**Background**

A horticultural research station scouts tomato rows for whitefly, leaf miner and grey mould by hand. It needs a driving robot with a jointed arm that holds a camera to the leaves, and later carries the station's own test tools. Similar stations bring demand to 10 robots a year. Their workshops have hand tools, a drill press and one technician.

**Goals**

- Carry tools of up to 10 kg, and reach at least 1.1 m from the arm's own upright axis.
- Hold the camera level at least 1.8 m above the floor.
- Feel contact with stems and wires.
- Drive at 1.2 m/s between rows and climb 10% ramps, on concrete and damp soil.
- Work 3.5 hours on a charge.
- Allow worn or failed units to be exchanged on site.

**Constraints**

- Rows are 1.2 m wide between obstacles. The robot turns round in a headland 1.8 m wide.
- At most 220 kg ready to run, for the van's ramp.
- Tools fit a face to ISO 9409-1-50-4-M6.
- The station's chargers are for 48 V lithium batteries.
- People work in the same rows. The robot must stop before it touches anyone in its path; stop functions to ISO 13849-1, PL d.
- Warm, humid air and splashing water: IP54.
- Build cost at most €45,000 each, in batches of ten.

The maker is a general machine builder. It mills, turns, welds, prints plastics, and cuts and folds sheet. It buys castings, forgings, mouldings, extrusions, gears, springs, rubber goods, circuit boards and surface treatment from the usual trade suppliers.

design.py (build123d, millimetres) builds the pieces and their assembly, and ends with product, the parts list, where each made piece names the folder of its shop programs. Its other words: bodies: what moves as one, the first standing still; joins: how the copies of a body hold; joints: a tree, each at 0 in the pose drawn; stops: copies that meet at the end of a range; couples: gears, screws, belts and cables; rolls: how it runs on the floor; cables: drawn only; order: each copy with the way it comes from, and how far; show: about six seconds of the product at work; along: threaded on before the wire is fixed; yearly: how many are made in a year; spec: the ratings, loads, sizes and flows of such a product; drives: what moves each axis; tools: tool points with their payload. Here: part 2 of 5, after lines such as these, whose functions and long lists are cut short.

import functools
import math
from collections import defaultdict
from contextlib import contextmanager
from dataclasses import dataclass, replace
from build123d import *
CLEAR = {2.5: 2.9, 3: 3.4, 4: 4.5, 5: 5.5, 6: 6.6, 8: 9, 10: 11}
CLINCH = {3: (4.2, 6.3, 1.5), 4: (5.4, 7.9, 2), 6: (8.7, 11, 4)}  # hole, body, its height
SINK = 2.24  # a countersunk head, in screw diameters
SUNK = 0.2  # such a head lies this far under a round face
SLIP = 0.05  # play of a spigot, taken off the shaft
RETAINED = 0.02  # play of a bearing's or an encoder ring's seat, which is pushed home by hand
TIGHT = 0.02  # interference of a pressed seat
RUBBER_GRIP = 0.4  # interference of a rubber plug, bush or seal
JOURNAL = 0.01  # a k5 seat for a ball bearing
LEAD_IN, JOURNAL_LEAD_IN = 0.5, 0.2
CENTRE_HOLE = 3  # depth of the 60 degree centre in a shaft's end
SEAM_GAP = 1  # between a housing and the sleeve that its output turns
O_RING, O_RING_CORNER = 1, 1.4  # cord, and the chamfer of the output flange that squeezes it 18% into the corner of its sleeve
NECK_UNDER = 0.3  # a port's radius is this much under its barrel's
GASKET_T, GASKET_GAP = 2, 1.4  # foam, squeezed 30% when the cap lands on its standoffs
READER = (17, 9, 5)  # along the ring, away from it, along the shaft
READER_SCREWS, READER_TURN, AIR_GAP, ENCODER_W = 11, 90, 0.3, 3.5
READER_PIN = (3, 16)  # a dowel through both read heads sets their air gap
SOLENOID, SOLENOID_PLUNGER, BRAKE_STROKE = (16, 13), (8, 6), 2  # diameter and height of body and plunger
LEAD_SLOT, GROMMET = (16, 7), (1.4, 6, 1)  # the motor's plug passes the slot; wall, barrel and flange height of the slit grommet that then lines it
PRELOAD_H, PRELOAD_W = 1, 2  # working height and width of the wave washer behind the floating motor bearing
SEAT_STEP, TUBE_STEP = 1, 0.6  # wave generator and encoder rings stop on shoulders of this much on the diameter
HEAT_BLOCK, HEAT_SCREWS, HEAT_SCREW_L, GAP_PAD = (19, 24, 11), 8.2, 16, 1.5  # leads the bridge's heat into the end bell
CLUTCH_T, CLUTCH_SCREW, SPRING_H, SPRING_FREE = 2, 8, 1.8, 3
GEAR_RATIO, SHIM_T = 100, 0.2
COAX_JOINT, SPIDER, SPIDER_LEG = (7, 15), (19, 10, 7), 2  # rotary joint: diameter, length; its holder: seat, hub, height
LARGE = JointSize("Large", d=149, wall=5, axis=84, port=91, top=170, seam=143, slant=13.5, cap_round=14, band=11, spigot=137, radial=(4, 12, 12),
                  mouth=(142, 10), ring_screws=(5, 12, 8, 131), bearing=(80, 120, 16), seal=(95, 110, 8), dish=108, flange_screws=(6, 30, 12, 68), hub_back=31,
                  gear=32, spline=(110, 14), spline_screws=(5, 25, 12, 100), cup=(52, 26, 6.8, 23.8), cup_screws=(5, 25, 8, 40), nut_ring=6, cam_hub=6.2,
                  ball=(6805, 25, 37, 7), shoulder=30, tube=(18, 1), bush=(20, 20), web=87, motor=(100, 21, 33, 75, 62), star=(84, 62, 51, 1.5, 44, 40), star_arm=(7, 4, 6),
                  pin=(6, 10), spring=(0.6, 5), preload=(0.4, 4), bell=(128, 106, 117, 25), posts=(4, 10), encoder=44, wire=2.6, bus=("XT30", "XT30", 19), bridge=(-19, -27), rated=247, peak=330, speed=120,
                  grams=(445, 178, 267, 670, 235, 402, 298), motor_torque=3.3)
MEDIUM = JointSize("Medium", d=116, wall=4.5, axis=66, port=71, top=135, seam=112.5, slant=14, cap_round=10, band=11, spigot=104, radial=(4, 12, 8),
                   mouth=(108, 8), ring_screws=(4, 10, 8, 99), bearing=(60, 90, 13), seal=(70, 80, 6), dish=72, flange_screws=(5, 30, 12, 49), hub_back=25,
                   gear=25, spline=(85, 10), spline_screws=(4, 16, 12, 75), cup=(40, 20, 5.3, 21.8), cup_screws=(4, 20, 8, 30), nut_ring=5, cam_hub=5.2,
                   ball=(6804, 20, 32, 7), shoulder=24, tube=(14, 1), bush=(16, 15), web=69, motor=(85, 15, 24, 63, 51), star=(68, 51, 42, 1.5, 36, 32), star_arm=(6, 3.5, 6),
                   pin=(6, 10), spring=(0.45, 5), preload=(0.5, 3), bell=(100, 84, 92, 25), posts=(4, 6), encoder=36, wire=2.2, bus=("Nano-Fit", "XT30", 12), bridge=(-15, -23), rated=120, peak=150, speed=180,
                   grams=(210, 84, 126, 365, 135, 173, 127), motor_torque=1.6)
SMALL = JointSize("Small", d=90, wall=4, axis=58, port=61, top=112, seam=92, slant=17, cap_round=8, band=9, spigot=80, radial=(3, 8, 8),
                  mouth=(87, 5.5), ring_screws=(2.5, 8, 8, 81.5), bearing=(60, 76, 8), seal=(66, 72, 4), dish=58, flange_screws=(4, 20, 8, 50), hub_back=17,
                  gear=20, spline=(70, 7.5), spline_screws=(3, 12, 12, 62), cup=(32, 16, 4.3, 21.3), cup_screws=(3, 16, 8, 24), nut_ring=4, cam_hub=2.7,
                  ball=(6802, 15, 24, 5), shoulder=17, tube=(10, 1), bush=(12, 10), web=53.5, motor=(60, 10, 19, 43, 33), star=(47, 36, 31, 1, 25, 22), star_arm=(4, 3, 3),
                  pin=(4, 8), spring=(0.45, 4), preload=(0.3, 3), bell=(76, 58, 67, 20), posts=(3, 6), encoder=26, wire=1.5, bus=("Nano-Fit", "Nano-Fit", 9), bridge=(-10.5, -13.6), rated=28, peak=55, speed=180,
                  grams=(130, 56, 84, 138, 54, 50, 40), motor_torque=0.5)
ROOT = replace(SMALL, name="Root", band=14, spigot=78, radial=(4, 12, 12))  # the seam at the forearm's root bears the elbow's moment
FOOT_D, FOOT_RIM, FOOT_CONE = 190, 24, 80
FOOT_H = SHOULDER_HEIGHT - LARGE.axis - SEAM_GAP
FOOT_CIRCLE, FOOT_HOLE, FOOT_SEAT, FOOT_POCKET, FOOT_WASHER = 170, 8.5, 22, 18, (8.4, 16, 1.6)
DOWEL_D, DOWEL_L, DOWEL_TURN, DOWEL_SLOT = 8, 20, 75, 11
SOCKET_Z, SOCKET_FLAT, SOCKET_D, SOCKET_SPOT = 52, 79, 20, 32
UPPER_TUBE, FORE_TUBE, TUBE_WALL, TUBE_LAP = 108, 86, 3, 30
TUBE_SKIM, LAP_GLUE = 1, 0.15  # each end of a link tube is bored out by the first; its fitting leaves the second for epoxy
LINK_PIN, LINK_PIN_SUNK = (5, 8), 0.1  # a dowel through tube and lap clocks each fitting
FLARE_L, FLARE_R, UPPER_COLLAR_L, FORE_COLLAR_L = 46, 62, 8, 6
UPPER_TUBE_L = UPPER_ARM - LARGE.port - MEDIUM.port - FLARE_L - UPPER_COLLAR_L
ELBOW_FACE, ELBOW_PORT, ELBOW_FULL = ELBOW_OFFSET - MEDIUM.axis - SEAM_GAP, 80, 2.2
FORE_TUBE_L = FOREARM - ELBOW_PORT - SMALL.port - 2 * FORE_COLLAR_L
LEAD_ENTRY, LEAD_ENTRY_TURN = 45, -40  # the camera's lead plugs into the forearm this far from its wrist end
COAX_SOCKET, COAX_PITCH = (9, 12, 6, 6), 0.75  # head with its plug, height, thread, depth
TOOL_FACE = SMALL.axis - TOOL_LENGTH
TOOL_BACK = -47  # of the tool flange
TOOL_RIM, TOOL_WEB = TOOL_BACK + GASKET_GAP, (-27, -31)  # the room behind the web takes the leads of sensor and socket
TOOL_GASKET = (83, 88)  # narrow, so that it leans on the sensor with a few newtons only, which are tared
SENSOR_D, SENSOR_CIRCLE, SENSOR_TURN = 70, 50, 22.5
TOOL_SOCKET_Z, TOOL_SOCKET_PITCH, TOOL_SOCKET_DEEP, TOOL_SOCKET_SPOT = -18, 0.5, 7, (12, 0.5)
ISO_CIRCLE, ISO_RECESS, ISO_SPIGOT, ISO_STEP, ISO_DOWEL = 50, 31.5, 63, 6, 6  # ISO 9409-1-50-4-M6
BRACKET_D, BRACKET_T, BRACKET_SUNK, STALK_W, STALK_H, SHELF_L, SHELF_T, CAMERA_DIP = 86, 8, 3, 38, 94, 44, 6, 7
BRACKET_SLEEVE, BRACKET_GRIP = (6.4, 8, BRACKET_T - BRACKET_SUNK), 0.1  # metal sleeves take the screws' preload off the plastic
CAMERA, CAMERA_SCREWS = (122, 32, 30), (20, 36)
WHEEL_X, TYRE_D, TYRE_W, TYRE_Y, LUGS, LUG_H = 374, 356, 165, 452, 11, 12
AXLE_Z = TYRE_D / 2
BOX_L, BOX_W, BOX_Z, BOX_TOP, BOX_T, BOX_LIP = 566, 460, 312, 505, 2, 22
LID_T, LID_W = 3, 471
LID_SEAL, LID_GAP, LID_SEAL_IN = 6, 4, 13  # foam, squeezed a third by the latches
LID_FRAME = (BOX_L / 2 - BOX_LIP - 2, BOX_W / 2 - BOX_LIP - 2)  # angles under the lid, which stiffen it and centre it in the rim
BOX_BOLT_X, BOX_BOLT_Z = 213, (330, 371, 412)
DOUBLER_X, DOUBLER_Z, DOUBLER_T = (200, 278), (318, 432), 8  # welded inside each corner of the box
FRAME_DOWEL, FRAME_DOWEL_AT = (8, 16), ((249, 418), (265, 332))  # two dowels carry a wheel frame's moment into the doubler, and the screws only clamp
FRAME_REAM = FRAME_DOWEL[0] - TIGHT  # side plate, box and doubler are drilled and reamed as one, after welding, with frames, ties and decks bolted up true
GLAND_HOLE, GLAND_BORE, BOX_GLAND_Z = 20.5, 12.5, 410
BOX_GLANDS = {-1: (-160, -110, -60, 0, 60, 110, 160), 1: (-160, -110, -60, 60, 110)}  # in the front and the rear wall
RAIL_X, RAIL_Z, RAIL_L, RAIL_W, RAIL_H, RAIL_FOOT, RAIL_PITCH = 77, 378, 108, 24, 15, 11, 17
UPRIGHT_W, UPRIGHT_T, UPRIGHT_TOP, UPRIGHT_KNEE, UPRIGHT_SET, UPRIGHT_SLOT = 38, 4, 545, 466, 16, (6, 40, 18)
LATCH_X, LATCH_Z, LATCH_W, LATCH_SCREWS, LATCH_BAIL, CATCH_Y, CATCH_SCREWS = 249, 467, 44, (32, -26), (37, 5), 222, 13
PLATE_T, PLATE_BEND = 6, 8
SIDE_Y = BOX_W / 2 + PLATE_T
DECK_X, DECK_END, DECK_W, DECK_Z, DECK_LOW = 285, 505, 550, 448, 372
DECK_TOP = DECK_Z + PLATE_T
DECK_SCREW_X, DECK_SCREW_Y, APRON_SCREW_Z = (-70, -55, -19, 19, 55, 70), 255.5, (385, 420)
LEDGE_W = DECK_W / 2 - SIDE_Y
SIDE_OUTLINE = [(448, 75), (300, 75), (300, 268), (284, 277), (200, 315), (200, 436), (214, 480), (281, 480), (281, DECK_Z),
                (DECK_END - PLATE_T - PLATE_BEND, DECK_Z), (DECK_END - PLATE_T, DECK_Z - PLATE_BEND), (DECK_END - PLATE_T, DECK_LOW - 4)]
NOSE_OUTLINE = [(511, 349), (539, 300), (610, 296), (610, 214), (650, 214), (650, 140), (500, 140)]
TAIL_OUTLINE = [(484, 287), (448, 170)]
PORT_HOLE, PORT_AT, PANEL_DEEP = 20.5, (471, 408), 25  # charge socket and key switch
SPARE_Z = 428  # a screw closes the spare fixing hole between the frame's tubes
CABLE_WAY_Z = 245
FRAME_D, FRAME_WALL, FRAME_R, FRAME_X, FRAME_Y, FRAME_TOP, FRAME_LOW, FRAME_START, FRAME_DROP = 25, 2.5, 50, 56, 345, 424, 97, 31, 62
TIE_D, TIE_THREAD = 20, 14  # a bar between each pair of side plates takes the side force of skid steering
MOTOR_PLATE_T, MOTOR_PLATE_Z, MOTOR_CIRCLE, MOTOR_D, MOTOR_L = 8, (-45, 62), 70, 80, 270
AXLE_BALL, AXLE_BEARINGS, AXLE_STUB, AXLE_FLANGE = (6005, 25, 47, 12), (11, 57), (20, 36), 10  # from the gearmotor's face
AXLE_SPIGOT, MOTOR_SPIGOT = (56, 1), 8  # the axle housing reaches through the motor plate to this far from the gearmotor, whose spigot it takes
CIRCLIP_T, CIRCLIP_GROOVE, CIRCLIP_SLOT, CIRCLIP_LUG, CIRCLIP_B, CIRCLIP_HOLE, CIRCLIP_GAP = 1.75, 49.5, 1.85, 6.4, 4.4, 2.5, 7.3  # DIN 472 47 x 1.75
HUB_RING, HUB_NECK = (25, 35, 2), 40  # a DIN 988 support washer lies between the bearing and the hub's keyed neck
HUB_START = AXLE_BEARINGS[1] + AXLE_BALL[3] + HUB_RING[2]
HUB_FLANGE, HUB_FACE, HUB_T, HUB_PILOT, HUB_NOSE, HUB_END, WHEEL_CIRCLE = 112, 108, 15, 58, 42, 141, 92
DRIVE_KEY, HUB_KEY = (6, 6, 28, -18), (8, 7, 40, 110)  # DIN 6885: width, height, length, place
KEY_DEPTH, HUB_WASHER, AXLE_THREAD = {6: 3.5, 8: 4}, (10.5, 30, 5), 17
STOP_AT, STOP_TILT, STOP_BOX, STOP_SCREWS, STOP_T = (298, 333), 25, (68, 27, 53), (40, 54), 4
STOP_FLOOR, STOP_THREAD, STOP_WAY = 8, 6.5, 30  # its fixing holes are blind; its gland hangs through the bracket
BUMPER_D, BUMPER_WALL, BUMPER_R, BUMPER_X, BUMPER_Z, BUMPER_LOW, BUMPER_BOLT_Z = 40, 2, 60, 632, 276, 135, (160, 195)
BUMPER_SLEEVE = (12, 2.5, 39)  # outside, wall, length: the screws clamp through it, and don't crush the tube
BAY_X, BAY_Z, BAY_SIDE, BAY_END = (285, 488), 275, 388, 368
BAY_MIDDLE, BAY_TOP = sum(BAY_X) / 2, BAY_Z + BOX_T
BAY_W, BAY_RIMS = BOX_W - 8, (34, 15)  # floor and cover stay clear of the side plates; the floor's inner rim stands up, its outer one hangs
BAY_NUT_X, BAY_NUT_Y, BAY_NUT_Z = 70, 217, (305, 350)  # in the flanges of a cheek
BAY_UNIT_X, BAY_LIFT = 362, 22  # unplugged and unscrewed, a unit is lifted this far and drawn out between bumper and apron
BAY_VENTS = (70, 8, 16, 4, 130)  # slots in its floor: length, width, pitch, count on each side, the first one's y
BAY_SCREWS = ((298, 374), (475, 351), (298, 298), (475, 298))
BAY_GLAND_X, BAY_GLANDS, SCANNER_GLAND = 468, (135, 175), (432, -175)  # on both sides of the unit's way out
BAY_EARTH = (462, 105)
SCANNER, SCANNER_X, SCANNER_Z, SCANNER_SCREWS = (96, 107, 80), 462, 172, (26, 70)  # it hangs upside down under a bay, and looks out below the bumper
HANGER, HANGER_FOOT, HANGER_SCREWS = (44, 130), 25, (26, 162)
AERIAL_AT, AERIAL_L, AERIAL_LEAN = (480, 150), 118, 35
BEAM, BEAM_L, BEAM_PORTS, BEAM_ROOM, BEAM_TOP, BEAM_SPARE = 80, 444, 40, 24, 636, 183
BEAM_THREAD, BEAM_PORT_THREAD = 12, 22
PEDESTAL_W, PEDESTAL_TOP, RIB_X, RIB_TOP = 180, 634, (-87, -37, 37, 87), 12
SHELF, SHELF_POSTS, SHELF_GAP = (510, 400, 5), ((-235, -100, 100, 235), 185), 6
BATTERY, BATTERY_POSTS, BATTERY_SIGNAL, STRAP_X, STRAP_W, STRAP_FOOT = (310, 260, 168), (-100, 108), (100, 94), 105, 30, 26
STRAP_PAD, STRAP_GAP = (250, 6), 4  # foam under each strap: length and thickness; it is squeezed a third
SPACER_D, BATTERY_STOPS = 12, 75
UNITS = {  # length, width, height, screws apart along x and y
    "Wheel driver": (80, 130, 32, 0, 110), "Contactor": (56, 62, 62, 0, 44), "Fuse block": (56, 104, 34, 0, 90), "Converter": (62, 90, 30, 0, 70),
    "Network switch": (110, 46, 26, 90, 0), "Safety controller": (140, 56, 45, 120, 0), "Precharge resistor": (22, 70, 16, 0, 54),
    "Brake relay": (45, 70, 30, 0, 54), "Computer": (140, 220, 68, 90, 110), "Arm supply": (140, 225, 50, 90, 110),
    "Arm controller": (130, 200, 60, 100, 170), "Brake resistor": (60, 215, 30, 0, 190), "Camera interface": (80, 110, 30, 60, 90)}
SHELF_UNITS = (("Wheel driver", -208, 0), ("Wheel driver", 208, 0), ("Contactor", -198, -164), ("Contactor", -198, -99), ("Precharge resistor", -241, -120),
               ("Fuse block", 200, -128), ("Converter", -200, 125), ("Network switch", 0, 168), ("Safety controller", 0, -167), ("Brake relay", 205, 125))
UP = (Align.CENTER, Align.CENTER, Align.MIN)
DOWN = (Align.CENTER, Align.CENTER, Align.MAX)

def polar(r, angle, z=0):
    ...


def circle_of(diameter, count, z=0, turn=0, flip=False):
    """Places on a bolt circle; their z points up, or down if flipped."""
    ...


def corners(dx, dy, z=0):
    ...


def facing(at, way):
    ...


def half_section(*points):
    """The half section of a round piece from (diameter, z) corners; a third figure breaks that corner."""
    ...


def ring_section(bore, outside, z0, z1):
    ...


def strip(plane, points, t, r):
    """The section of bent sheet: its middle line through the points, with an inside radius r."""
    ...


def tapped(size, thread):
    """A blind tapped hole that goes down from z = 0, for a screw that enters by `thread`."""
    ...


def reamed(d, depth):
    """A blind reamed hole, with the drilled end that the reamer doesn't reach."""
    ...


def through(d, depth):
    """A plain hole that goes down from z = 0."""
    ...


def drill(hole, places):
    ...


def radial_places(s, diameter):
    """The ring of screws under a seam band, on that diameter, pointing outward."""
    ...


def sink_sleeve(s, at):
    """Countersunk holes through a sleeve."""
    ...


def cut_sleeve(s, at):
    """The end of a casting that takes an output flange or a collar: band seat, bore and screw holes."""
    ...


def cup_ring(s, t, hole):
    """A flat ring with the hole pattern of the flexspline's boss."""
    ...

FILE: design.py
# ---- Bought parts of a joint
def roller_ring(s, inner):
    """A ring of the crossed roller bearing; the row of rollers is a ridge on the inner one."""
    bore, outside, w = s.bearing
    mid, h = (bore + outside) / 2 - 1, w / 4
    if inner:
        points = (bore, 0, 0.5), (mid - 0.5, 0), (mid - 0.5, h), (mid, h), (mid + 2 * h, 2 * h), (mid, 3 * h), (mid - 0.5, 3 * h), (mid - 0.5, w), (bore, w, 0.5)
    else:
        points = (mid + 0.2, 0), (outside, 0, 0.5), (outside, w, 0.5), (mid + 0.2, w), (mid + 0.2, 3 * h), (mid + 0.2 + 2 * h, 2 * h), (mid + 0.2, h)
    with BuildPart() as part:
        revolve(half_section(*points), Axis.Z)
    return part.part


def ball_ring(bearing, inner):
    _, bore, outside, w = bearing
    parting = bore + 0.32 * (outside - bore)
    groove, face = (bore + parting) / 2, outside - parting + bore
    with BuildPart() as part:
        if inner:
            revolve(half_section((bore, 0), (parting, 0), (parting, 0.3 * w), (groove, 0.4 * w), (groove, 0.6 * w), (parting, 0.7 * w), (parting, w), (bore, w)), Axis.Z)
        else:
            balls = (parting + 0.1, 0.7 * w), (groove + 0.1, 0.6 * w), (groove + 0.1, 0.4 * w), (parting + 0.1, 0.3 * w)
            revolve(half_section((parting + 0.1, 0.3), (face, 0.3), (face, 0), (outside, 0), (outside, w), (face, w), (face, w - 0.3), (parting + 0.1, w - 0.3), *balls), Axis.Z)
    return part.part


def output_seal(s):
    bore, outside, w = s.seal[0] - RUBBER_GRIP, s.seal[1] + RUBBER_GRIP / 2, s.seal[2]
    with BuildPart() as part:
        revolve(half_section((bore + 1.5, 0), (outside, 0), (outside, w), (outside - 1.6, w), (outside - 1.6, 1.2), (bore + 2.6, 1.2), (bore + 1.6, w - 0.5),
                             (bore, w - 0.5), (bore, w - 1.5)), Axis.Z)
    return part.part


def circular_spline(s):
    size, _, count, circle = s.spline_screws
    with BuildPart() as part:
        revolve(half_section((s.pitch_d + 0.2, 0), (s.spline[0], 0, 0.5), (s.spline[0], s.spline[1], 0.5), (s.pitch_d + 0.2, s.spline[1])), Axis.Z)
        drill(through(CLEAR[size], s.spline[1]), circle_of(circle, count, s.spline[1]))
    return part.part


def flexspline(s):
    boss, bore, thick, drop = s.cup
    size, _, count, circle = s.cup_screws
    d, top = s.pitch_d - 0.4, drop + s.spline[1]
    with BuildPart() as part:
        revolve(half_section((bore, 0), (boss, 0), (boss, 0.4), (d - 0.8, 0.4, 2), (d - 0.8, drop - 1), (d, drop), (d, top), (d - 2.2, top), (d - 2.2, 1.1, 1.6),
                             (boss, 1.1), (boss, thick), (bore, thick)), Axis.Z)
        drill(through(CLEAR[size], thick), circle_of(circle, count, thick))
    return part.part


def wave_generator(s):
    d, w, bore = s.pitch_d - 3, s.spline[1], s.ball[1] - SEAT_STEP
    races = (0.88 * d, w), (0.88 * d, w - 1.5), (0.76 * d, w - 1.5), (0.76 * d, w)
    with BuildPart() as part:
        revolve(half_section((bore, 0), (d, 0, 0.4), (d, w), *races, (s.shoulder + 1, w), (s.shoulder + 1, w + s.cam_hub), (bore, w + s.cam_hub)), Axis.Z)
    return part.part


def stator(s):
    """The laminated stack with its potted end windings."""
    outside, stack, _, bore, _ = s.motor
    coil_in, coil_out, tall = bore + 2.6, outside - 4.5, s.overhang
    with BuildPart() as part:
        revolve(half_section((bore, 0), (coil_in, 0), (coil_in, -tall, 1.2), (coil_out, -tall, 1.2), (coil_out, 0), (outside, 0), (outside, stack), (coil_out, stack),
                             (coil_out, stack + tall, 1), (coil_in, stack + tall, 1), (coil_in, stack), (bore, stack)), Axis.Z)
    return part.part


def rotor(s):
    with BuildPart() as part:
        revolve(ring_section(s.motor[4], s.motor[3] - 1.2, -2, s.motor[1] + 2), Axis.Z)
    return part.part


def wave_spring(bore, outside, sheet, waves, high):
    """A wave spring at its working height."""
    steps, wave = 12 * waves, (high - sheet) / 2
    rims = [Edge.make_spline([polar(d / 2, k * 360 / steps, wave + wave * math.cos(math.radians(30 * k))) for k in range(steps)], periodic=True) for d in (bore, outside)]
    with BuildPart() as part:
        extrude(Face.make_surface_from_curves(*rims), amount=sheet, dir=(0, 0, 1))
    return part.part


def wave_force(bore, outside, sheet, waves, squeeze):
    """Newtons, to the nearest five."""
    width, mean, factor = (outside - bore) / 2, (outside + bore) / 2, 3.88 if waves < 4.5 else 2.9
    return 5 * round(200000 * width * sheet ** 3 * waves ** 4 * squeeze * outside / bore / (factor * mean ** 3) / 5)


def clutch_sizes(s):
    return s.star[2] + 0.5, s.star[1], *s.spring


def preload_sizes(s):
    return s.ball[2] - 0.4 - 2 * PRELOAD_W, s.ball[2] - 0.4, *s.preload


def clutch_spring(s):
    return wave_spring(*clutch_sizes(s), SPRING_H)


def preload_washer(s):
    return wave_spring(*preload_sizes(s), PRELOAD_H)


def tube_bush(s):
    return washer(s.tube[0], s.bush[0] + TIGHT, s.bush[1])


def friction_shim(s):
    """Its diamond grit lets the flexspline's screws hold three times the peak torque."""
    return cup_ring(s, SHIM_T, CLEAR[s.cup_screws[0]])


def o_ring(s):
    with BuildPart() as part:
        Torus((s.spigot - O_RING) / 2, O_RING / 2)
    return part.part


def make_coax_joint():
    return dowel(*COAX_JOINT)


def encoder_ring(s, bore):
    with BuildPart() as part:
        revolve(ring_section(bore + RETAINED, s.encoder, 0, ENCODER_W), Axis.Z)
    return part.part


def make_encoder_reader():
    with BuildPart() as part:
        Box(READER[1], READER[0], READER[2], align=UP)
        fillet(part.edges().filter_by(Axis.Z), 1)
        drill(through(CLEAR[2.5], READER[2]), corners(0, READER_SCREWS, READER[2]))
        drill(through(READER_PIN[0] + TIGHT, READER[2]), [(0, 0, READER[2])])
    return part.part


def make_lead_grommet():
    (length, width), (wall, barrel, high) = LEAD_SLOT, GROMMET
    with BuildPart() as part:
        with BuildSketch():
            SlotOverall(length + RUBBER_GRIP, width + RUBBER_GRIP)
        extrude(amount=-barrel)
        with BuildSketch():
            SlotOverall(length + wall, width + wall)
        extrude(amount=high)
        with BuildSketch():
            SlotOverall(length - 2 * wall, width - 2 * wall)
        extrude(amount=barrel, both=True, mode=Mode.SUBTRACT)
    return part.part


def make_gap_pad():
    with BuildPart() as part:
        Box(*HEAT_BLOCK[:2], GAP_PAD, align=UP)
    return part.part


def brake_solenoid(s):
    """Its steel nose is screwed right through the end bell, and guides the pin to 3 mm above the star."""
    (d, h), (plunger, length), (pin, nose) = SOLENOID, SOLENOID_PLUNGER, s.pin
    end, floor = s.rear_z - s.solenoid_z, h - 2 - length - BRAKE_STROKE
    with BuildPart() as part:
        revolve(half_section((pin + SLIP, end), (nose, end, 0.3), (nose, 0), (d, 0), (d, h, 0.8), (0, h), (0, h - 2), (plunger + 0.2, h - 2), (plunger + 0.2, floor),
                             (pin + SLIP, floor)), Axis.Z)
    return part.part


def brake_pin(s):
    """The solenoid's plunger, pulled in. Its spring puts it right through the star in 2.9 ms; at full speed a gap takes 5.6 ms or more to pass."""
    (plunger, length), pin, top, tip = SOLENOID_PLUNGER, s.pin[0], SOLENOID[1] - 2, s.star_top + 0.5 - s.solenoid_z
    with BuildPart() as part:
        revolve(half_section((0, tip), (pin, tip, 0.2), (pin, top - length), (plunger, top - length), (plunger, top), (0, top)), Axis.Z)
    return part.part


# ---- Links
def foot_bolt_places(z):
    return circle_of(FOOT_CIRCLE, 4, z, 45)


def make_foot():
    s, shoulder = LARGE, FOOT_H - LARGE.band
    with BuildPart() as part:
        revolve(half_section((s.spigot - 6, 0, 1), (FOOT_D, 0, 1), (FOOT_D, FOOT_RIM), (s.d - 1, FOOT_CONE), (s.d - 1, shoulder), (s.seat, shoulder), (s.seat, FOOT_H),
                             (s.spigot, FOOT_H, LEAD_IN), (s.spigot, shoulder), (s.spigot - 6, shoulder)), Axis.Z)
        with BuildSketch(Plane.XY.offset(FOOT_SEAT)):  # pockets for the bolt heads
            with PolarLocations(FOOT_CIRCLE / 2 + FOOT_POCKET, 4, 45):
                SlotCenterToCenter(2 * FOOT_POCKET, FOOT_POCKET)
        extrude(amount=FOOT_H, mode=Mode.SUBTRACT)
        drill(through(FOOT_HOLE, FOOT_SEAT), foot_bolt_places(FOOT_SEAT))
        hole, slot = circle_of(FOOT_CIRCLE, 2, 0, DOWEL_TURN, flip=True)
        drill(reamed(DOWEL_D + TIGHT, DOWEL_L / 2 + 1), [hole])
        with BuildSketch():  # the second dowel only clocks the foot
            with Locations(slot.position):
                SlotOverall(DOWEL_SLOT, DOWEL_D + TIGHT, rotation=DOWEL_TURN)
        extrude(amount=DOWEL_L / 2 + 1, mode=Mode.SUBTRACT)
        socket = facing((0, SOCKET_FLAT, SOCKET_Z), (0, 1, 0))
        drill(through(SOCKET_SPOT, FOOT_RIM), [socket * Pos(0, 0, FOOT_RIM)])
        drill(through(SOCKET_D, FOOT_RIM), [socket])
        sink_sleeve(s, Pos(0, 0, FOOT_H + SEAM_GAP))
    return part.part


def collar_spigot(s, bore):
    """Corners of the spigot that enters a port, and of the rebate that takes the band's edge."""
    front = -SEAM_GAP - s.band + 0.5
    return (bore, front), (s.spigot - SLIP, front, LEAD_IN), (s.spigot - SLIP, -SEAM_GAP), (s.seat, -SEAM_GAP), (s.seat, 0), (s.d - 1, 0)


def tube_seat(tube):
    return tube - 2 * TUBE_WALL + TUBE_SKIM


def collar_lap(tube, z, bore):
    """Corners of the lap that is bonded into a link tube."""
    lap = tube_seat(tube) - LAP_GLUE
    return (tube, z), (lap, z), (lap, z + TUBE_LAP, 1), (bore, z + TUBE_LAP)


def link_pin_place(tube, z, side=1):
    """Where a clocking dowel enters the outside of a link tube, on its +x or -x side."""
    return facing((side * tube / 2, 0, z), (side, 0, 0))


def lap_pin_place(tube, length, side=1):
    return link_pin_place(tube, length - SEAM_GAP + TUBE_LAP / 2, side)


def tube_pin_places(tube, length):
    return [link_pin_place(tube, z) for z in (TUBE_LAP / 2, length - TUBE_LAP / 2)]


def collar(s, tube, length, bore, side=1):
    with BuildPart() as part:
        revolve(half_section(*collar_spigot(s, bore), (s.d - 1, 1), *collar_lap(tube, length - SEAM_GAP, bore)), Axis.Z)
        drill(through(s.radial[0], s.band), radial_places(s, s.spigot))
        drill(through(LINK_PIN[0] - TIGHT, (tube - bore) / 2 + 1), [lap_pin_place(tube, length, side)])
    return part.part


def make_upper_collar():
    return collar(MEDIUM, UPPER_TUBE, UPPER_COLLAR_L, MEDIUM.spigot - 14)


def make_root_collar():
    return collar(ROOT, FORE_TUBE, FORE_COLLAR_L, ROOT.spigot - 16)


def make_forearm_collar():
    return collar(SMALL, FORE_TUBE, FORE_COLLAR_L, SMALL.spigot - 12, -1)


def make_shoulder_flare():
    """The trumpet that widens the upper arm to the shoulder's size."""
    s, end, wide, narrow = LARGE, FLARE_L - SEAM_GAP, LARGE.spigot - 14, UPPER_TUBE - 14
    with BuildPart() as part:
        revolve(half_section(*collar_spigot(s, wide), (s.d - 1, 1), *collar_lap(UPPER_TUBE, end, narrow), (narrow, end / 2), (wide, 1)), Axis.Z)
        with BuildSketch(Plane.XZ):
            with BuildLine():
                hollow = RadiusArc((s.r - 0.5, 1), (UPPER_TUBE / 2, end), FLARE_R)
                Polyline(hollow @ 1, (s.d, end), (s.d, 1), hollow @ 0)
            make_face()
        revolve(axis=Axis.Z, mode=Mode.SUBTRACT)
        drill(through(s.radial[0], s.band), radial_places(s, s.spigot))
        drill(through(LINK_PIN[0] - TIGHT, (UPPER_TUBE - narrow) / 2 + 1), [lap_pin_place(UPPER_TUBE, FLARE_L)])
    return part.part


def link_tube(tube, length):
    """Both ends are faced and bored for their fittings."""
    bore, seat, deep = tube - 2 * TUBE_WALL, tube_seat(tube), TUBE_LAP + 1
    with BuildPart(mode=Mode.PRIVATE) as link:
        revolve(half_section((seat, 0, LEAD_IN), (tube, 0), (tube, length), (seat, length, LEAD_IN), (seat, length - deep), (bore, length - deep), (bore, deep), (seat, deep)), Axis.Z)
        drill(through(LINK_PIN[0] + SLIP, 2 * TUBE_WALL), tube_pin_places(tube, length))
    return link.part


def make_upper_arm_tube():
    with BuildPart() as part:
        add(link_tube(UPPER_TUBE, UPPER_TUBE_L))
    return part.part


LEAD_ENTRY_AT = Rot(0, 0, LEAD_ENTRY_TURN) * facing((FORE_TUBE / 2, 0, FORE_TUBE_L - LEAD_ENTRY), (1, 0, 0))


def make_forearm_tube():
    with BuildPart() as part:
        add(link_tube(FORE_TUBE, FORE_TUBE_L))
        drill(through(COAX_SOCKET[2], 2 * TUBE_WALL), [LEAD_ENTRY_AT])
    return part.part


ELBOW_SLEEVES = ((MEDIUM, Pos(0, 0, ELBOW_FACE + SEAM_GAP)), (ROOT, Pos(ELBOW_PORT + SEAM_GAP, 0, 0) * Rot(0, 90, 0)))


@functools.cache
def elbow_body(hollow=False, past=0):
    """The bend from the elbow joint's output (+z) into the forearm (+x), or the room inside it."""
    z, x = ELBOW_FACE - MEDIUM.band, ELBOW_PORT - ROOT.band
    first, last = ((s.spigot / 2 - 3 if hollow else s.r - NECK_UNDER) for s, _ in ELBOW_SLEEVES)
    sections = []
    for angle in range(0, 91, 10):
        c, n = math.cos(math.radians(angle)), math.sin(math.radians(angle))
        inner = Vector(x - (x - first) * c, 0, z - (z - last) * n)
        full = (c ** ELBOW_FULL + n ** ELBOW_FULL) ** (-1 / ELBOW_FULL) if 0 < angle < 90 else 1
        outer = Vector(x - (x + first) * c * full, 0, z - (z + last) * n * full)
        mid, side = (inner + outer) / 2, Vector(0, first * c * c + last * n * n, 0)
        halves = [[mid + (inner - mid) * u + side * v for u, v, _ in (polar(1, start + turn) for turn in range(0, 181, 10))] for start in (0, 180)]
        sections.append(Wire([Edge.make_spline(half, parameters=list(range(len(half)))) for half in halves]))
    with BuildPart(mode=Mode.PRIVATE) as body:
        add(Solid.make_loft(sections))
        for s, at in ELBOW_SLEEVES:
            with Locations(at * Pos(0, 0, -SEAM_GAP - s.band)):
                Cylinder(s.spigot / 2 - 2.7 if hollow else s.r - 2 * NECK_UNDER, s.band + past, align=UP)
    return body.part


def make_forearm_elbow():
    with BuildPart() as part:
        add(elbow_body())
        add(elbow_body(hollow=True), mode=Mode.SUBTRACT)
        for s, at in ELBOW_SLEEVES:
            cut_sleeve(s, at)
    return part.part


TOOL_SOCKET_AT = facing((0, 0.5 + TOOL_SOCKET_SPOT[1] - SMALL.r, TOOL_SOCKET_Z), (0, -1, 0))


def sensor_screw_places(z, flip=False):
    """Those from the tool's side, flipped, lie between those from the web."""
    return circle_of(SENSOR_CIRCLE, 4, z, SENSOR_TURN if flip else -SENSOR_TURN, flip)


def make_tool_housing():
    s, shoulder, room = SMALL, -SEAM_GAP - SMALL.band, SENSOR_D + 6
    with BuildPart() as part:
        revolve(half_section((room, TOOL_RIM), (s.d - 1, TOOL_RIM, LEAD_IN), (s.d - 1, shoulder), (s.seat, shoulder), (s.seat, -SEAM_GAP), (s.spigot, -SEAM_GAP, LEAD_IN),
                             (s.spigot, shoulder),
                             (s.spigot - 6, shoulder), (s.spigot - 6, TOOL_WEB[0]), (22, TOOL_WEB[0]), (22, TOOL_WEB[1]), (room, TOOL_WEB[1])), Axis.Z)
        drill(through(CLEAR[4], TOOL_WEB[0] - TOOL_WEB[1]), sensor_screw_places(TOOL_WEB[0]))
        drill(through(TOOL_SOCKET_SPOT[0], 2), [TOOL_SOCKET_AT * Pos(0, 0, 2)])
        drill(through(8, 8), [TOOL_SOCKET_AT])
        sink_sleeve(s, Location())
    return part.part


def make_force_sensor():
    with BuildPart() as part:
        revolve(half_section((0, TOOL_BACK), (SENSOR_D, TOOL_BACK, 1), (SENSOR_D, TOOL_WEB[1], 1), (22 - SLIP, TOOL_WEB[1]), (22 - SLIP, TOOL_WEB[1] + 2, LEAD_IN),
                             (0, TOOL_WEB[1] + 2)), Axis.Z)
        drill(through(4, 10), sensor_screw_places(TOOL_WEB[1]) + sensor_screw_places(TOOL_BACK, flip=True))
    return part.part


def make_tool_flange():
    """The tool face to ISO 9409-1-50-4-M6."""
    back, step = TOOL_BACK, TOOL_FACE + ISO_STEP
    with BuildPart() as part:
        revolve(half_section((0, step), (ISO_RECESS, step), (ISO_RECESS, TOOL_FACE, LEAD_IN), (ISO_SPIGOT, TOOL_FACE, LEAD_IN), (ISO_SPIGOT, step),
                             (SMALL.d - 1, step, 1), (SMALL.d - 1, back), (0, back)), Axis.Z)
        drill(through(6, back - TOOL_FACE), circle_of(ISO_CIRCLE, 4, back, 45))
        drill(through(ISO_DOWEL + TIGHT, back - TOOL_FACE), [(ISO_CIRCLE / 2, 0, back)])
        with Locations(*sensor_screw_places(TOOL_FACE, flip=True)):
            CounterSinkHole(CLEAR[4] / 2, SINK * 2 + SUNK, back - TOOL_FACE, 90)
    return part.part


def make_tool_gasket():
    """Closes the gap that lets the flange float on the sensor."""
    return washer(*TOOL_GASKET, GASKET_T)


def make_tool_socket():
    with BuildPart() as part:
        revolve(half_section((0, -TOOL_SOCKET_DEEP), (8, -TOOL_SOCKET_DEEP), (8, 0), (11, 0), (11, 3), (9, 3), (9, 9), (6, 9), (6, 4), (0, 4)), Axis.Z)
    return part.part


CAMERA_SEAT = Pos(STALK_H, 0, 0) * Rot(0, -CAMERA_DIP, 0)  # in the bracket: z along the tool axis, x up the stalk


def make_camera_bracket():
    with BuildPart() as part:
        with BuildSketch() as plate:
            Circle(BRACKET_D / 2)
            Rectangle(STALK_H - SHELF_T / 2, STALK_W, align=(Align.MIN, Align.CENTER))
            fillet(plate.vertices().filter_by_position(Axis.X, BRACKET_D / 4, BRACKET_D / 2), 10)
        extrude(amount=BRACKET_T)
        Cylinder(ISO_RECESS / 2 - 0.15, 3, align=DOWN)
        with Locations(CAMERA_SEAT * Pos(0, 0, -1)):
            Box(SHELF_T, STALK_W - 2, SHELF_L, align=(Align.MAX, Align.CENTER, Align.MIN))
        with Locations(*circle_of(ISO_CIRCLE, 4, BRACKET_T, 45)):
            CounterBoreHole((BRACKET_SLEEVE[1] - BRACKET_GRIP) / 2, 5.8, BRACKET_SUNK, BRACKET_T)
        drill(through(CLEAR[3], SHELF_T), [CAMERA_SEAT * facing((0, 0, z), (1, 0, 0)) for z in CAMERA_SCREWS])
    return part.part


def make_camera():
    length, wide, high = CAMERA
    with BuildPart() as part:
        with BuildSketch(Plane.XY.offset(-4)):
            with Locations((high / 2, 0)):
                RectangleRounded(high, wide, 6)
        extrude(amount=length)
        chamfer(part.faces().filter_by(Plane.XY).edges(), 1.5)
        with Locations((high / 2, 0, length - 4)):
            CounterBoreHole(6, 10, 2, 4)  # lens
        drill(through(3, 6), [facing((0, 0, z), (-1, 0, 0)) for z in CAMERA_SCREWS])
    return part.part


def make_arm_socket():
    with BuildPart() as part:
        revolve(half_section((0, -14), (SOCKET_D, -14), (SOCKET_D, 0), (28, 0), (28, 4), (22, 4), (22, 18), (0, 18)), Axis.Z)
    return part.part


def make_arm_plug():
    """An angled plug with a coupling nut; its cable leaves along x."""
    with BuildPart() as part:
        revolve(half_section((22.1, 8), (28, 8, 1), (28, 26, 1), (24, 26), (24, 64, 4), (0, 64), (0, 18), (22.1, 18)), Axis.Z)
        with Locations(Pos(0, 0, 50) * Rot(0, 90, 0)):
            Cylinder(10.5, 62, align=UP)
            with Locations((0, 0, 42)):
                Cylinder(13, 14, align=UP)
    return part.part

# ---- Chassis
def tray(length, width, t, long_wall, end_wall, long_lip=0, end_lip=0):
    """Sheet folded up on four sides from z = 0, with open corners and lips that turn inward."""
    relief = 2 * t
    with BuildPart(mode=Mode.PRIVATE) as folded:
        for plane, across, along, wall, lip in ((Plane.YZ, width, length, long_wall, long_lip), (Plane.XZ, length, width, end_wall, end_lip)):
            edge = across / 2 - t / 2
            side = [(edge, t / 2), (edge, wall - t / 2), (across / 2 - lip, wall - t / 2)] if lip else [(edge, t / 2), (edge, wall)]
            extrude(strip(plane, [(-u, z) for u, z in side[::-1]] + side, t, t), along / 2 - relief, both=True)
    return folded.part


def box_bolt_places(y):
    return [facing((x * BOX_BOLT_X, side * y, z), (0, side, 0)) for x in (-1, 1) for side in (-1, 1) for z in BOX_BOLT_Z]


def frame_dowel_places(y):
    return [facing((end * x, side * y, z), (0, side, 0)) for end in (-1, 1) for side in (-1, 1) for x, z in FRAME_DOWEL_AT]


def box_gland_places():
    return [facing((end * BOX_L / 2, y, BOX_GLAND_Z), (end, 0, 0)) for end, row in BOX_GLANDS.items() for y in row]


def shelf_post_places(z):
    return [(x, y * SHELF_POSTS[1], z) for x in SHELF_POSTS[0] for y in (-1, 1)]


def make_box():
    high = BOX_TOP - BOX_Z
    with BuildPart() as part:
        with Locations((0, 0, BOX_Z)):
            add(tray(BOX_L, BOX_W, BOX_T, high, high - 2 * BOX_T - 1, long_lip=BOX_LIP))
        drill(through(CLEAR[8], BOX_T), box_bolt_places(BOX_W / 2))
        drill(through(FRAME_REAM, BOX_T), frame_dowel_places(BOX_W / 2))
        drill(through(GLAND_HOLE, BOX_T), box_gland_places())
        drill(through(CLEAR[6], BOX_T), shelf_post_places(BOX_Z + BOX_T))
    return part.part


def make_box_doubler():
    (x0, x1), (z0, z1) = DOUBLER_X, DOUBLER_Z
    with BuildPart() as part:
        with BuildSketch(Plane.XZ):
            with Locations(((x0 + x1) / 2, (z0 + z1) / 2)):
                RectangleRounded(x1 - x0, z1 - z0, 4)
            for d, places in ((8, [(BOX_BOLT_X, z) for z in BOX_BOLT_Z]), (FRAME_REAM, FRAME_DOWEL_AT)):
                with Locations(*places):
                    Circle(d / 2, mode=Mode.SUBTRACT)
        extrude(amount=DOUBLER_T / 2, both=True)
    return part.part


def angle_bar(length):
    """A folded angle along y; one leg hangs from z = 0, the other runs towards -x."""
    t = BOX_T
    with BuildPart() as part:
        extrude(strip(Plane.XZ, [(-t / 2, -BOX_LIP), (-t / 2, -t / 2), (t - BOX_LIP, -t / 2)], t, t), length / 2, both=True)
    return part.part


def make_seal_ledge():
    """Welded inside each end wall, so that the lid's seal lies on a rim all round."""
    return angle_bar(BOX_W - 2 * BOX_LIP - 0.6)


def make_long_lid_stiffener():
    return angle_bar(2 * LID_FRAME[0])


def make_short_lid_stiffener():
    return angle_bar(2 * (LID_FRAME[1] - BOX_LIP))


def make_corner_sealer():
    """The bead that closes the folded corners of one end of the box, and the gaps beside its seal ledge."""
    r, x, y, low = 2 * BOX_T, BOX_L / 2 - 2 * BOX_T, BOX_W / 2 - 2 * BOX_T, BOX_TOP - 2 * BOX_T - 1
    with BuildPart() as part:
        with Locations(*[(x, side * y, BOX_Z + r) for side in (-1, 1)]):
            Cylinder(r, BOX_TOP - BOX_Z - r, align=UP)
            Sphere(r, rotation=(0, 0, 180))
        with Locations((x, 0, BOX_Z)):
            Box(2 * r, 2 * y, BOX_TOP, align=UP, mode=Mode.SUBTRACT)
        with Locations((x, 0, low)):
            Box(r, 2 * y, BOX_TOP - low, align=(Align.MIN, Align.CENTER, Align.MIN))
            Box(r, BOX_W - 2 * BOX_LIP, BOX_TOP - low, align=UP, mode=Mode.SUBTRACT)
        split(bisect_by=Plane.YZ.offset(x), keep=Keep.TOP)
    return part.part


def make_lid_seal():
    with BuildPart() as part:
        with BuildSketch():
            RectangleRounded(BOX_L - 2, LID_W - 2, 4)
            RectangleRounded(BOX_L - 2 * LID_SEAL_IN, BOX_W - 2 * LID_SEAL_IN, 4, mode=Mode.SUBTRACT)
        extrude(amount=-LID_SEAL)
    return part.part


def make_lid():
    with BuildPart() as part:
        with BuildSketch():
            RectangleRounded(BOX_L, LID_W, 3)
            with Locations(*corners(2 * LATCH_X, 2 * CATCH_Y)):
                with Locations(*corners(CATCH_SCREWS, 0)):
                    Circle(1.5, mode=Mode.SUBTRACT)
        extrude(amount=LID_T)
    return part.part


def rail_hole_heights():
    return [(k - 2.5) * RAIL_PITCH for k in range(6)]


def make_side_rail():
    """A hat section with a row of M4 clinch nuts, spot welded to the box."""
    t = BOX_T
    half = [(RAIL_W / 2 - t / 2, RAIL_H - t / 2), (RAIL_W / 2 - t / 2, t / 2), (RAIL_W / 2 + RAIL_FOOT, t / 2)]
    with BuildPart() as part:
        extrude(strip(Plane.XY, [(-x, y) for x, y in half[::-1]] + half, t, t), RAIL_L / 2, both=True)
        drill(through(CLINCH[4][0], t), [facing((0, RAIL_H, z), (0, 1, 0)) for z in rail_hole_heights()])
    return part.part


def make_upright():
    t, (slot_w, slot_l, slot_apart) = UPRIGHT_T, UPRIGHT_SLOT
    screws = [RAIL_Z + z for z in rail_hole_heights()[3::2]]
    with BuildPart() as part:
        extrude(strip(Plane.YZ, [(t / 2, screws[0] - 10), (t / 2, UPRIGHT_KNEE), (t / 2 + UPRIGHT_SET, UPRIGHT_KNEE + UPRIGHT_SET), (t / 2 + UPRIGHT_SET, UPRIGHT_TOP)],
                      t, t), UPRIGHT_W / 2, both=True)
        drill(through(CLEAR[4], t), [facing((0, t, z), (0, 1, 0)) for z in screws])
        with BuildSketch(Plane.XZ.offset(-UPRIGHT_SET)):
            with Locations(*[(x * slot_apart / 2, UPRIGHT_TOP - 8 - slot_l / 2) for x in (-1, 1)]):
                SlotOverall(slot_l, slot_w, rotation=90)
        extrude(amount=-t, mode=Mode.SUBTRACT)
    return part.part


def side_plate(outline, holes):
    with BuildPart() as part:
        with BuildSketch(Plane.XZ) as plate:
            with BuildLine():
                Polyline(SIDE_OUTLINE + outline, close=True)
            make_face()
            fillet(plate.vertices(), 3)
            frame = [(WHEEL_X + x * FRAME_X, z) for x in (-1, 1) for z in (FRAME_TOP, FRAME_LOW)]
            latch = [(LATCH_X + x * LATCH_SCREWS[0] / 2, LATCH_Z + LATCH_SCREWS[1]) for x in (-1, 1)]
            for d, places in ((CLEAR[8], [(BOX_BOLT_X, z) for z in BOX_BOLT_Z]), (CLEAR[6], BAY_SCREWS), (4, latch), (FRAME_D + 0.4, frame),
                              (MOTOR_D + 2, [(WHEEL_X, AXLE_Z)]), (PORT_HOLE, [(WHEEL_X, CABLE_WAY_Z)]), (CLEAR[10], [(WHEEL_X, FRAME_LOW)]),
                              (FRAME_REAM, FRAME_DOWEL_AT), (6, [(WHEEL_X, SPARE_Z)]), *holes):
                with Locations(*places):
                    Circle(d / 2, mode=Mode.SUBTRACT)
        extrude(amount=PLATE_T / 2, both=True)
    return part.part


def make_front_side_plate():
    return side_plate(NOSE_OUTLINE, [(PORT_HOLE, [PORT_AT]), (6, [(BUMPER_X, z) for z in BUMPER_BOLT_Z])])


def make_rear_side_plate():
    return side_plate(TAIL_OUTLINE, [])


def deck_angle(inset, r, width, rows, hole):
    """Plate that runs level and turns down at the robot's end, with the screws of the deck in rows at these y."""
    top, end = DECK_TOP - inset, DECK_END - inset
    with BuildPart(mode=Mode.PRIVATE) as angle:
        extrude(strip(Plane.XZ, [(DECK_X, top - PLATE_T / 2), (end - PLATE_T / 2, top - PLATE_T / 2), (end - PLATE_T / 2, DECK_LOW)], PLATE_T, r), width / 2, both=True)
        drill(through(hole, PLATE_T), [(WHEEL_X + x, y, top) for x in DECK_SCREW_X for y in rows])
        drill(through(CLEAR[6], PLATE_T), [facing((end, y, z), (1, 0, 0)) for z in APRON_SCREW_Z for y in rows])
    return angle.part


def make_deck():
    with BuildPart() as part:
        add(deck_angle(0, PLATE_BEND, DECK_W, (-DECK_SCREW_Y, DECK_SCREW_Y), CLEAR[6]))
        drill(through(8, PLATE_T), [(AERIAL_AT[0], y * AERIAL_AT[1], DECK_TOP) for y in (-1, 1)])
    return part.part


def make_deck_ledge():
    with BuildPart() as part:
        add(deck_angle(PLATE_T, PLATE_BEND, LEDGE_W, (0,), 6))
    return part.part


def frame_corners():
    """y and z of the corners of a wheel frame's tube."""
    drop = math.radians(FRAME_DROP)
    knee = BOX_W / 2 + FRAME_START + FRAME_R * math.tan(drop / 2)
    return [(BOX_W / 2, FRAME_TOP), (knee, FRAME_TOP), (FRAME_Y, FRAME_TOP - (FRAME_Y - knee) * math.tan(drop)), (FRAME_Y, FRAME_LOW), (BOX_W / 2, FRAME_LOW)]


def bumper_corners():
    y = SIDE_Y + BUMPER_D / 2
    return [(-y, BUMPER_LOW), (-y, BUMPER_Z), (y, BUMPER_Z), (y, BUMPER_LOW)]


def bent_tube(points, d, wall, r):
    with BuildPart(mode=Mode.PRIVATE) as tube:
        with BuildLine(Plane.YZ) as path:
            FilletPolyline(*points, radius=r)
        start = Vector(0, *points[0])
        with BuildSketch(Plane(origin=start, x_dir=(1, 0, 0), z_dir=Vector(0, *points[1]) - start)):
            Circle(d / 2)
            Circle(d / 2 - wall, mode=Mode.SUBTRACT)
        sweep(path=path.wire())
    return tube.part


def make_frame_tube():
    with BuildPart() as part:
        add(bent_tube(frame_corners(), FRAME_D, FRAME_WALL, FRAME_R))
    return part.part


def tie_ends(y=BOX_W / 2):
    return [facing((0, side * y, 0), (0, side, 0)) for side in (-1, 1)]


def make_cross_tie():
    with BuildPart() as part:
        Cylinder(TIE_D / 2, BOX_W, rotation=(90, 0, 0))
        drill(tapped(10, TIE_THREAD), tie_ends())
    return part.part


def bumper_bolt_places(out):
    return [facing((0, side * (SIDE_Y + out), z), (0, side, 0)) for side in (-1, 1) for z in BUMPER_BOLT_Z]


def make_bumper():
    with BuildPart() as part:
        add(bent_tube(bumper_corners(), BUMPER_D, BUMPER_WALL, BUMPER_R))
        drill(through(BUMPER_SLEEVE[0] + 0.2, BUMPER_D), bumper_bolt_places(BUMPER_D))
    return part.part


def make_bumper_sleeve():
    d, wall, length = BUMPER_SLEEVE
    with BuildPart() as part:
        revolve(ring_section(d - 2 * wall, d, 0, length), Axis.Z)
    return part.part


def make_tube_plug():
    """Its three ribs are wider than the tube's bore."""
    core = BUMPER_D - 2 * BUMPER_WALL - 2
    rib = core + 2 + 2 * RUBBER_GRIP
    ribs = [corner for z in (-14, -10, -6) for corner in ((core, z), (rib, z + 1.5), (rib, z + 2), (core, z + 2))]
    with BuildPart() as part:
        revolve(half_section((0, 0), (core - 4, 0), (core - 4, -14), *ribs, (core, 0), (BUMPER_D, 0), (BUMPER_D, 3, 1.5), (0, 3)), Axis.Z)
    return part.part


def make_motor_plate():
    low, high = MOTOR_PLATE_Z
    with BuildPart() as part:
        with BuildSketch():
            with Locations((0, -(low + high) / 2)):
                RectangleRounded(2 * FRAME_X - FRAME_D, high - low, 3)
            Circle(AXLE_SPIGOT[0] / 2 + 0.2, mode=Mode.SUBTRACT)
            with PolarLocations(MOTOR_CIRCLE / 2, 4, 45):
                Circle(CLEAR[6] / 2, mode=Mode.SUBTRACT)
        extrude(amount=MOTOR_PLATE_T)
    return part.part


def axle_housing_blank():
    (_, _, outside, w), (spigot, start) = AXLE_BALL, AXLE_SPIGOT
    foot, floor = MOTOR_PLATE_T, AXLE_BEARINGS[1] + w
    with BuildPart(mode=Mode.PRIVATE) as blank:
        revolve(half_section((outside, start, LEAD_IN), (spigot, start, LEAD_IN), (spigot, foot), (MOTOR_D + 4, foot, LEAD_IN), (MOTOR_D + 4, foot + AXLE_FLANGE, 1),
                             (outside + 11, foot + AXLE_FLANGE), (outside + 11, floor + 5, 1), (outside - 5, floor + 5), (outside - 5, floor), (outside, floor)), Axis.Z)
    return blank.part


def make_axle_housing():
    """Both bearings lie between its floor and a circlip, with 0.1 to 0.35 of end play, whatever the motor plate's thickness."""
    with BuildPart() as part:
        add(axle_housing_blank())
        drill(through(CIRCLIP_GROOVE, CIRCLIP_SLOT), [(0, 0, AXLE_BEARINGS[0])])
        drill(through(CLEAR[6], AXLE_FLANGE), circle_of(MOTOR_CIRCLE, 4, MOTOR_PLATE_T + AXLE_FLANGE, 45))
    return part.part


def make_circlip():
    outer = CIRCLIP_GROOVE / 2
    reach, across = outer - CIRCLIP_LUG + CIRCLIP_HOLE, CIRCLIP_GAP / 2 + CIRCLIP_HOLE  # a plier hole from the middle of the ring, and of the gap
    turn = math.asin(across / reach)
    with BuildPart() as part:
        with BuildSketch() as flat:
            Circle(outer + CIRCLIP_B)
            with Locations((0, -0.2 * CIRCLIP_B)):
                Circle(outer - 0.8 * CIRCLIP_B, mode=Mode.SUBTRACT)  # the ring thins towards its lugs
            with Locations(Rot(0, 0, math.degrees(turn)) * Pos(-CIRCLIP_GAP / 4, -outer)):
                Rectangle(2 * CIRCLIP_HOLE + CIRCLIP_GAP / 2, 2 * CIRCLIP_LUG)
            mirror(about=Plane.YZ)
            Circle(outer, mode=Mode.INTERSECT)
            Rectangle(CIRCLIP_GAP, 2 * outer, align=(Align.CENTER, Align.MAX), mode=Mode.SUBTRACT)
            fillet(flat.vertices(), 0.2 * CIRCLIP_B)
            with Locations(*[(side * across, -reach * math.cos(turn)) for side in (-1, 1)]):
                Circle(CIRCLIP_HOLE / 2, mode=Mode.SUBTRACT)
        extrude(amount=CIRCLIP_T)
    return part.part


def key_seat(key, shaft):
    """Where a parallel key lies in a shaft along z: its underside, on the +x side."""
    return Plane((shaft / 2 - KEY_DEPTH[key[0]], 0, key[3]), x_dir=(0, 0, 1), z_dir=(1, 0, 0))


def make_axle():
    _, bore, _, w = AXLE_BALL
    (stub, deep), (inner, outer), end = AXLE_STUB, AXLE_BEARINGS, HUB_END - 1
    with BuildPart() as part:
        revolve(half_section((0, CENTRE_HOLE - deep), (2 * CENTRE_HOLE * math.tan(math.radians(30)), -deep), (stub - SLIP, -deep, 1), (stub - SLIP, inner),
                             (bore + JOURNAL, inner, LEAD_IN), (bore + JOURNAL, inner + w), (bore + 5, inner + w), (bore + 5, outer),
                             (bore + JOURNAL, outer), (bore + JOURNAL, outer + w - 1), (bore - SLIP, outer + w), (bore - SLIP, end, 1), (0, end)), Axis.Z)
        for key, shaft in ((DRIVE_KEY, stub), (HUB_KEY, bore)):
            with BuildSketch(key_seat(key, shaft)):
                SlotOverall(key[2], key[0])
            extrude(amount=key[1], mode=Mode.SUBTRACT)
        drill(tapped(10, AXLE_THREAD), [(0, 0, end)])
    return part.part


def keyway_top(key, shaft):
    return shaft / 2 - KEY_DEPTH[key[0]] + key[1] + 0.3


def keyway(key, shaft, z0, z1):
    with BuildPart(mode=Mode.PRIVATE) as way:
        with Locations((0, 0, z0)):
            Box(keyway_top(key, shaft), key[0], z1 - z0, align=(Align.MIN, Align.CENTER, Align.MIN))
    return way.part


def make_hub():
    bore, start, back = AXLE_BALL[1], HUB_START, HUB_FACE - HUB_T
    with BuildPart() as part:
        revolve(half_section((bore, start, 0.3), (HUB_NECK, start, LEAD_IN), (HUB_NECK, start + 5), (HUB_PILOT, back), (HUB_FLANGE, back, 1), (HUB_FLANGE, HUB_FACE, 1), (HUB_PILOT - 0.2, HUB_FACE),
                             (HUB_PILOT - 0.2, HUB_FACE + 6), (HUB_NOSE, HUB_END, 2), (bore, HUB_END, LEAD_IN)), Axis.Z)
        add(keyway(HUB_KEY, bore, start, HUB_END), mode=Mode.SUBTRACT)
        drill(through(10, HUB_T), circle_of(WHEEL_CIRCLE, 4, HUB_FACE, 45))
    return part.part


STOP_SEAT = Pos(0, *STOP_AT) * Rot(-STOP_TILT, 0, 0)


def make_stop_bracket():
    tip, y = (STOP_SEAT * Pos(0, STOP_BOX[0] / 2 + 2, -STOP_T / 2)).position, SIDE_Y + STOP_T / 2
    knee = tip.Z + (tip.Y - y) * math.tan(math.radians(STOP_TILT))
    with BuildPart() as part:
        extrude(strip(Plane.YZ, [(tip.Y, tip.Z), (y, knee), (y, knee + 30)], STOP_T, STOP_T), STOP_BOX[0] / 2 + 4, both=True)
        drill(through(CLEAR[4], STOP_T), [STOP_SEAT * Pos(at) for at in corners(*STOP_SCREWS)[1:3]])
        drill(through(STOP_WAY, STOP_T), [STOP_SEAT])
    return part.part


def unit_screws(name, z=0):
    return corners(*UNITS[name][3:], z)


def bay_screw_places(y, side):
    return [facing((x, side * y, z), (0, side, 0)) for x, z in BAY_SCREWS]


def bay_floor_places(sides=(-1, 1), z=BAY_Z):
    return [facing((BAY_MIDDLE + x * BAY_NUT_X, side * BAY_NUT_Y, z), (0, 0, -1)) for x in (-1, 1) for side in sides]


def bay_cover_places(sides=(-1, 1), x=BAY_X[1] + BOX_T):
    return [facing((x, side * BAY_NUT_Y, z), (1, 0, 0)) for z in BAY_NUT_Z for side in sides]


def bay_gland_places():
    return [facing((x, y, BAY_Z), (0, 0, -1)) for x, y in [(BAY_GLAND_X, side * y) for y in BAY_GLANDS for side in (-1, 1)] + [SCANNER_GLAND]]


def hanger_screw_places(z):
    return [Pos(SCANNER_X, 0, 0) * facing(at, (0, 0, -1)) for at in corners(*HANGER_SCREWS, z)]


def make_bay_cheek():
    """A pan that is screwed inside a side plate, and carries the bay's floor and cover. It has the holes of both hands; x = 0 is its middle."""
    length, t = BAY_X[1] - BAY_X[0], BOX_T
    with BuildPart() as part:
        with Locations(Plane((0, BOX_W / 2, (BAY_TOP + BAY_SIDE) / 2), x_dir=(1, 0, 0), z_dir=(0, -1, 0))):
            add(tray(length, BAY_SIDE - BAY_TOP, t, BOX_LIP, BOX_LIP))
        drill(through(CLINCH[6][0], t), [facing((hand * (x - BAY_MIDDLE), BOX_W / 2, z), (0, 1, 0)) for x, z in BAY_SCREWS for hand in (-1, 1)])
        drill(through(CLINCH[4][0], t), [facing((hand * BAY_NUT_X, BAY_NUT_Y, BAY_TOP), (0, 0, -1)) for hand in (-1, 1)])
        drill(through(CLINCH[4][0], t), [facing((hand * length / 2, BAY_NUT_Y, z), (hand, 0, 0)) for z in BAY_NUT_Z for hand in (-1, 1)])
    return part.part


def make_bay_tray():
    """The floor of the bay under each deck: the computer stands on one, the arm's supply on the other. It stays in place with its cables."""
    t, inner, outer, (up, down) = BOX_T, BAY_X[0] - 2 * BOX_T, BAY_X[1] + BOX_T / 2, BAY_RIMS
    with BuildPart() as part:
        extrude(strip(Plane.XZ, [(inner, BAY_Z + up), (inner, BAY_Z + t / 2), (outer, BAY_Z + t / 2), (outer, BAY_Z - down)], t, t), BAY_W / 2, both=True)
        drill(through(CLEAR[5], t), bay_floor_places())  # wide, for the scatter of the frames
        drill(through(CLINCH[4][0], t), hanger_screw_places(BAY_Z))
        drill(through(5, t), [(*BAY_EARTH, BAY_TOP)])
        drill(through(GLAND_HOLE, t), bay_gland_places())
        drill(through(CLEAR[4], t), [Pos(BAY_UNIT_X, 0, 0) * Pos(at) for at in unit_screws("Computer", BAY_TOP)])
        length, width, pitch, count, first = BAY_VENTS
        with BuildSketch(Plane.XY.offset(BAY_Z)):
            with Locations(*[(WHEEL_X, side * (first + k * pitch)) for side in (-1, 1) for k in range(count)]):
                SlotOverall(length, width)
        extrude(amount=t, mode=Mode.SUBTRACT)
    return part.part


def make_bay_cover():
    """Closes the outer end of a bay; the unit's sockets lie behind it."""
    with BuildPart() as part:
        with BuildSketch(Plane.YZ.offset(BAY_X[1])):
            with Locations((0, (BAY_TOP + BAY_END) / 2)):
                RectangleRounded(BAY_W, BAY_END - BAY_TOP, 3)
        extrude(amount=BOX_T)
        drill(through(CLEAR[5], BOX_T), bay_cover_places())
    return part.part


def make_scanner_hanger():
    (width, span), t = HANGER, BOX_T
    half = [(span / 2 + t / 2, SCANNER_Z + t / 2), (span / 2 + t / 2, BAY_Z - t / 2), (span / 2 + t + HANGER_FOOT, BAY_Z - t / 2)]
    with BuildPart() as part:
        extrude(strip(Plane.YZ.offset(SCANNER_X), [(-y, z) for y, z in half[::-1]] + half, t, t), width / 2, both=True)
        drill(through(CLEAR[4], t), hanger_screw_places(BAY_Z - t))
        drill(through(CLEAR[5], t), [Pos(SCANNER_X, 0, 0) * Pos(at) for at in corners(*SCANNER_SCREWS, SCANNER_Z + t)])
    return part.part


def beam_bolt_places(y):
    return [facing((x * BEAM_PORTS, y, BEAM_TOP - BEAM / 2 + z * BEAM_PORTS / 2), (0, 1, 0)) for x in (-1.5, -0.5, 0.5, 1.5) for z in (-1, 1)]


def make_pedestal_plate():
    y, z = BEAM_L / 2 + PLATE_T / 2, DECK_TOP + PLATE_T / 2
    with BuildPart() as part:
        extrude(strip(Plane.YZ, [(y, PEDESTAL_TOP), (y, z), (DECK_W / 2, z)], PLATE_T, PLATE_BEND), PEDESTAL_W / 2, both=True)
        drill(through(CLEAR[8], PLATE_T), beam_bolt_places(y + PLATE_T / 2))
        drill(through(CLEAR[6], PLATE_T), [(x, DECK_SCREW_Y, DECK_TOP + PLATE_T) for x in DECK_SCREW_X])
    return part.part


def make_pedestal_rib():
    y, z, relief = BEAM_L / 2 + PLATE_T, DECK_TOP + PLATE_T, PLATE_BEND + 1
    with BuildPart() as part:
        with BuildSketch(Plane.YZ):
            Polygon((y + relief, z), (DECK_W / 2 - 4, z), (DECK_W / 2 - 4, z + 12), (y + RIB_TOP, PEDESTAL_TOP), (y, PEDESTAL_TOP), (y, z + relief), align=None)
        extrude(amount=PLATE_T / 2, both=True)
    return part.part


def make_pedestal_cap():
    """The strip that closes the top of a cheek, over its ribs."""
    with BuildPart() as part:
        with BuildSketch(Plane.XY.offset(PEDESTAL_TOP)):
            with Locations((0, (BEAM_L + PLATE_T + RIB_TOP) / 2)):
                RectangleRounded(PEDESTAL_W, PLATE_T + RIB_TOP, 1)
        extrude(amount=PLATE_T)
    return part.part


def beam_section():
    """A closed 80 x 80 machine profile with four screw ports."""
    with BuildSketch(mode=Mode.PRIVATE) as section:
        RectangleRounded(BEAM, BEAM, 2)
        RectangleRounded(BEAM - 8, BEAM_ROOM, 3, mode=Mode.SUBTRACT)
        RectangleRounded(BEAM_ROOM, BEAM - 8, 3, mode=Mode.SUBTRACT)
        with Locations(*corners(BEAM_PORTS, BEAM_PORTS)):
            Circle(3.4, mode=Mode.SUBTRACT)
    return section.sketch


def beam_port_places():
    return [facing((x, side * BEAM_L / 2, z), (0, side, 0)) for x, z, _ in corners(BEAM_PORTS, BEAM_PORTS) for side in (-1, 1)]


def beam_top_holes():
    """Foot bolts, dowel and spare holes; the arm's axis stands on the beam's edge at -x."""
    foot = Pos(-BEAM / 2, 0, BEAM / 2)
    return [foot * at for at in foot_bolt_places(0)[::3]], [foot * Pos(polar(FOOT_CIRCLE / 2, DOWEL_TURN))], [(BEAM_PORTS / 2, y * BEAM_SPARE, BEAM / 2) for y in (-1, 1)]


def make_beam():
    """One of the two profiles under the arm."""
    bolts, dowel, spares = beam_top_holes()
    with BuildPart() as part:
        extrude(Plane.XZ * beam_section(), BEAM_L / 2, both=True)
        drill(through(8, BEAM_PORT_THREAD), beam_port_places())
        drill(tapped(8, BEAM_THREAD), bolts)
        drill(reamed(DOWEL_D - TIGHT, DOWEL_L / 2), dowel)
        drill(tapped(6, 8), spares)
    return part.part


def strap_screw_places(z):
    return corners(2 * STRAP_X, BATTERY[1] + 2 * BOX_T + STRAP_FOOT + 4, z)


def battery_stop_places(z):
    return corners(BATTERY[0] + SPACER_D + 0.6, 2 * BATTERY_STOPS, z)


def make_shelf():
    t = SHELF[2]
    with BuildPart() as part:
        with BuildSketch():
            RectangleRounded(*SHELF[:2], 10)
        extrude(amount=t)
        drill(through(CLEAR[6], t), shelf_post_places(t))
        drill(through(5, t), strap_screw_places(t) + battery_stop_places(t))
        drill(through(4, t), [Pos(x, y) * Pos(at) for name, x, y in SHELF_UNITS for at in unit_screws(name, t)])
    return part.part


def make_battery_strap():
    t, y = BOX_T, BATTERY[1] / 2 + BOX_T / 2
    half = [(y, BATTERY[2] + STRAP_GAP + t / 2), (y, t / 2), (y + t / 2 + STRAP_FOOT, t / 2)]
    with BuildPart() as part:
        extrude(strip(Plane.YZ, [(-u, z) for u, z in half[::-1]] + half, t, t), STRAP_W / 2, both=True)
        drill(through(CLEAR[5], t), [(0, y, t) for _, y, _ in strap_screw_places(0)[:2]])
    return part.part


def make_battery_pad():
    with BuildPart() as part:
        with BuildSketch():
            RectangleRounded(STRAP_W, STRAP_PAD[0], 3)
        extrude(amount=-STRAP_PAD[1])
    return part.part
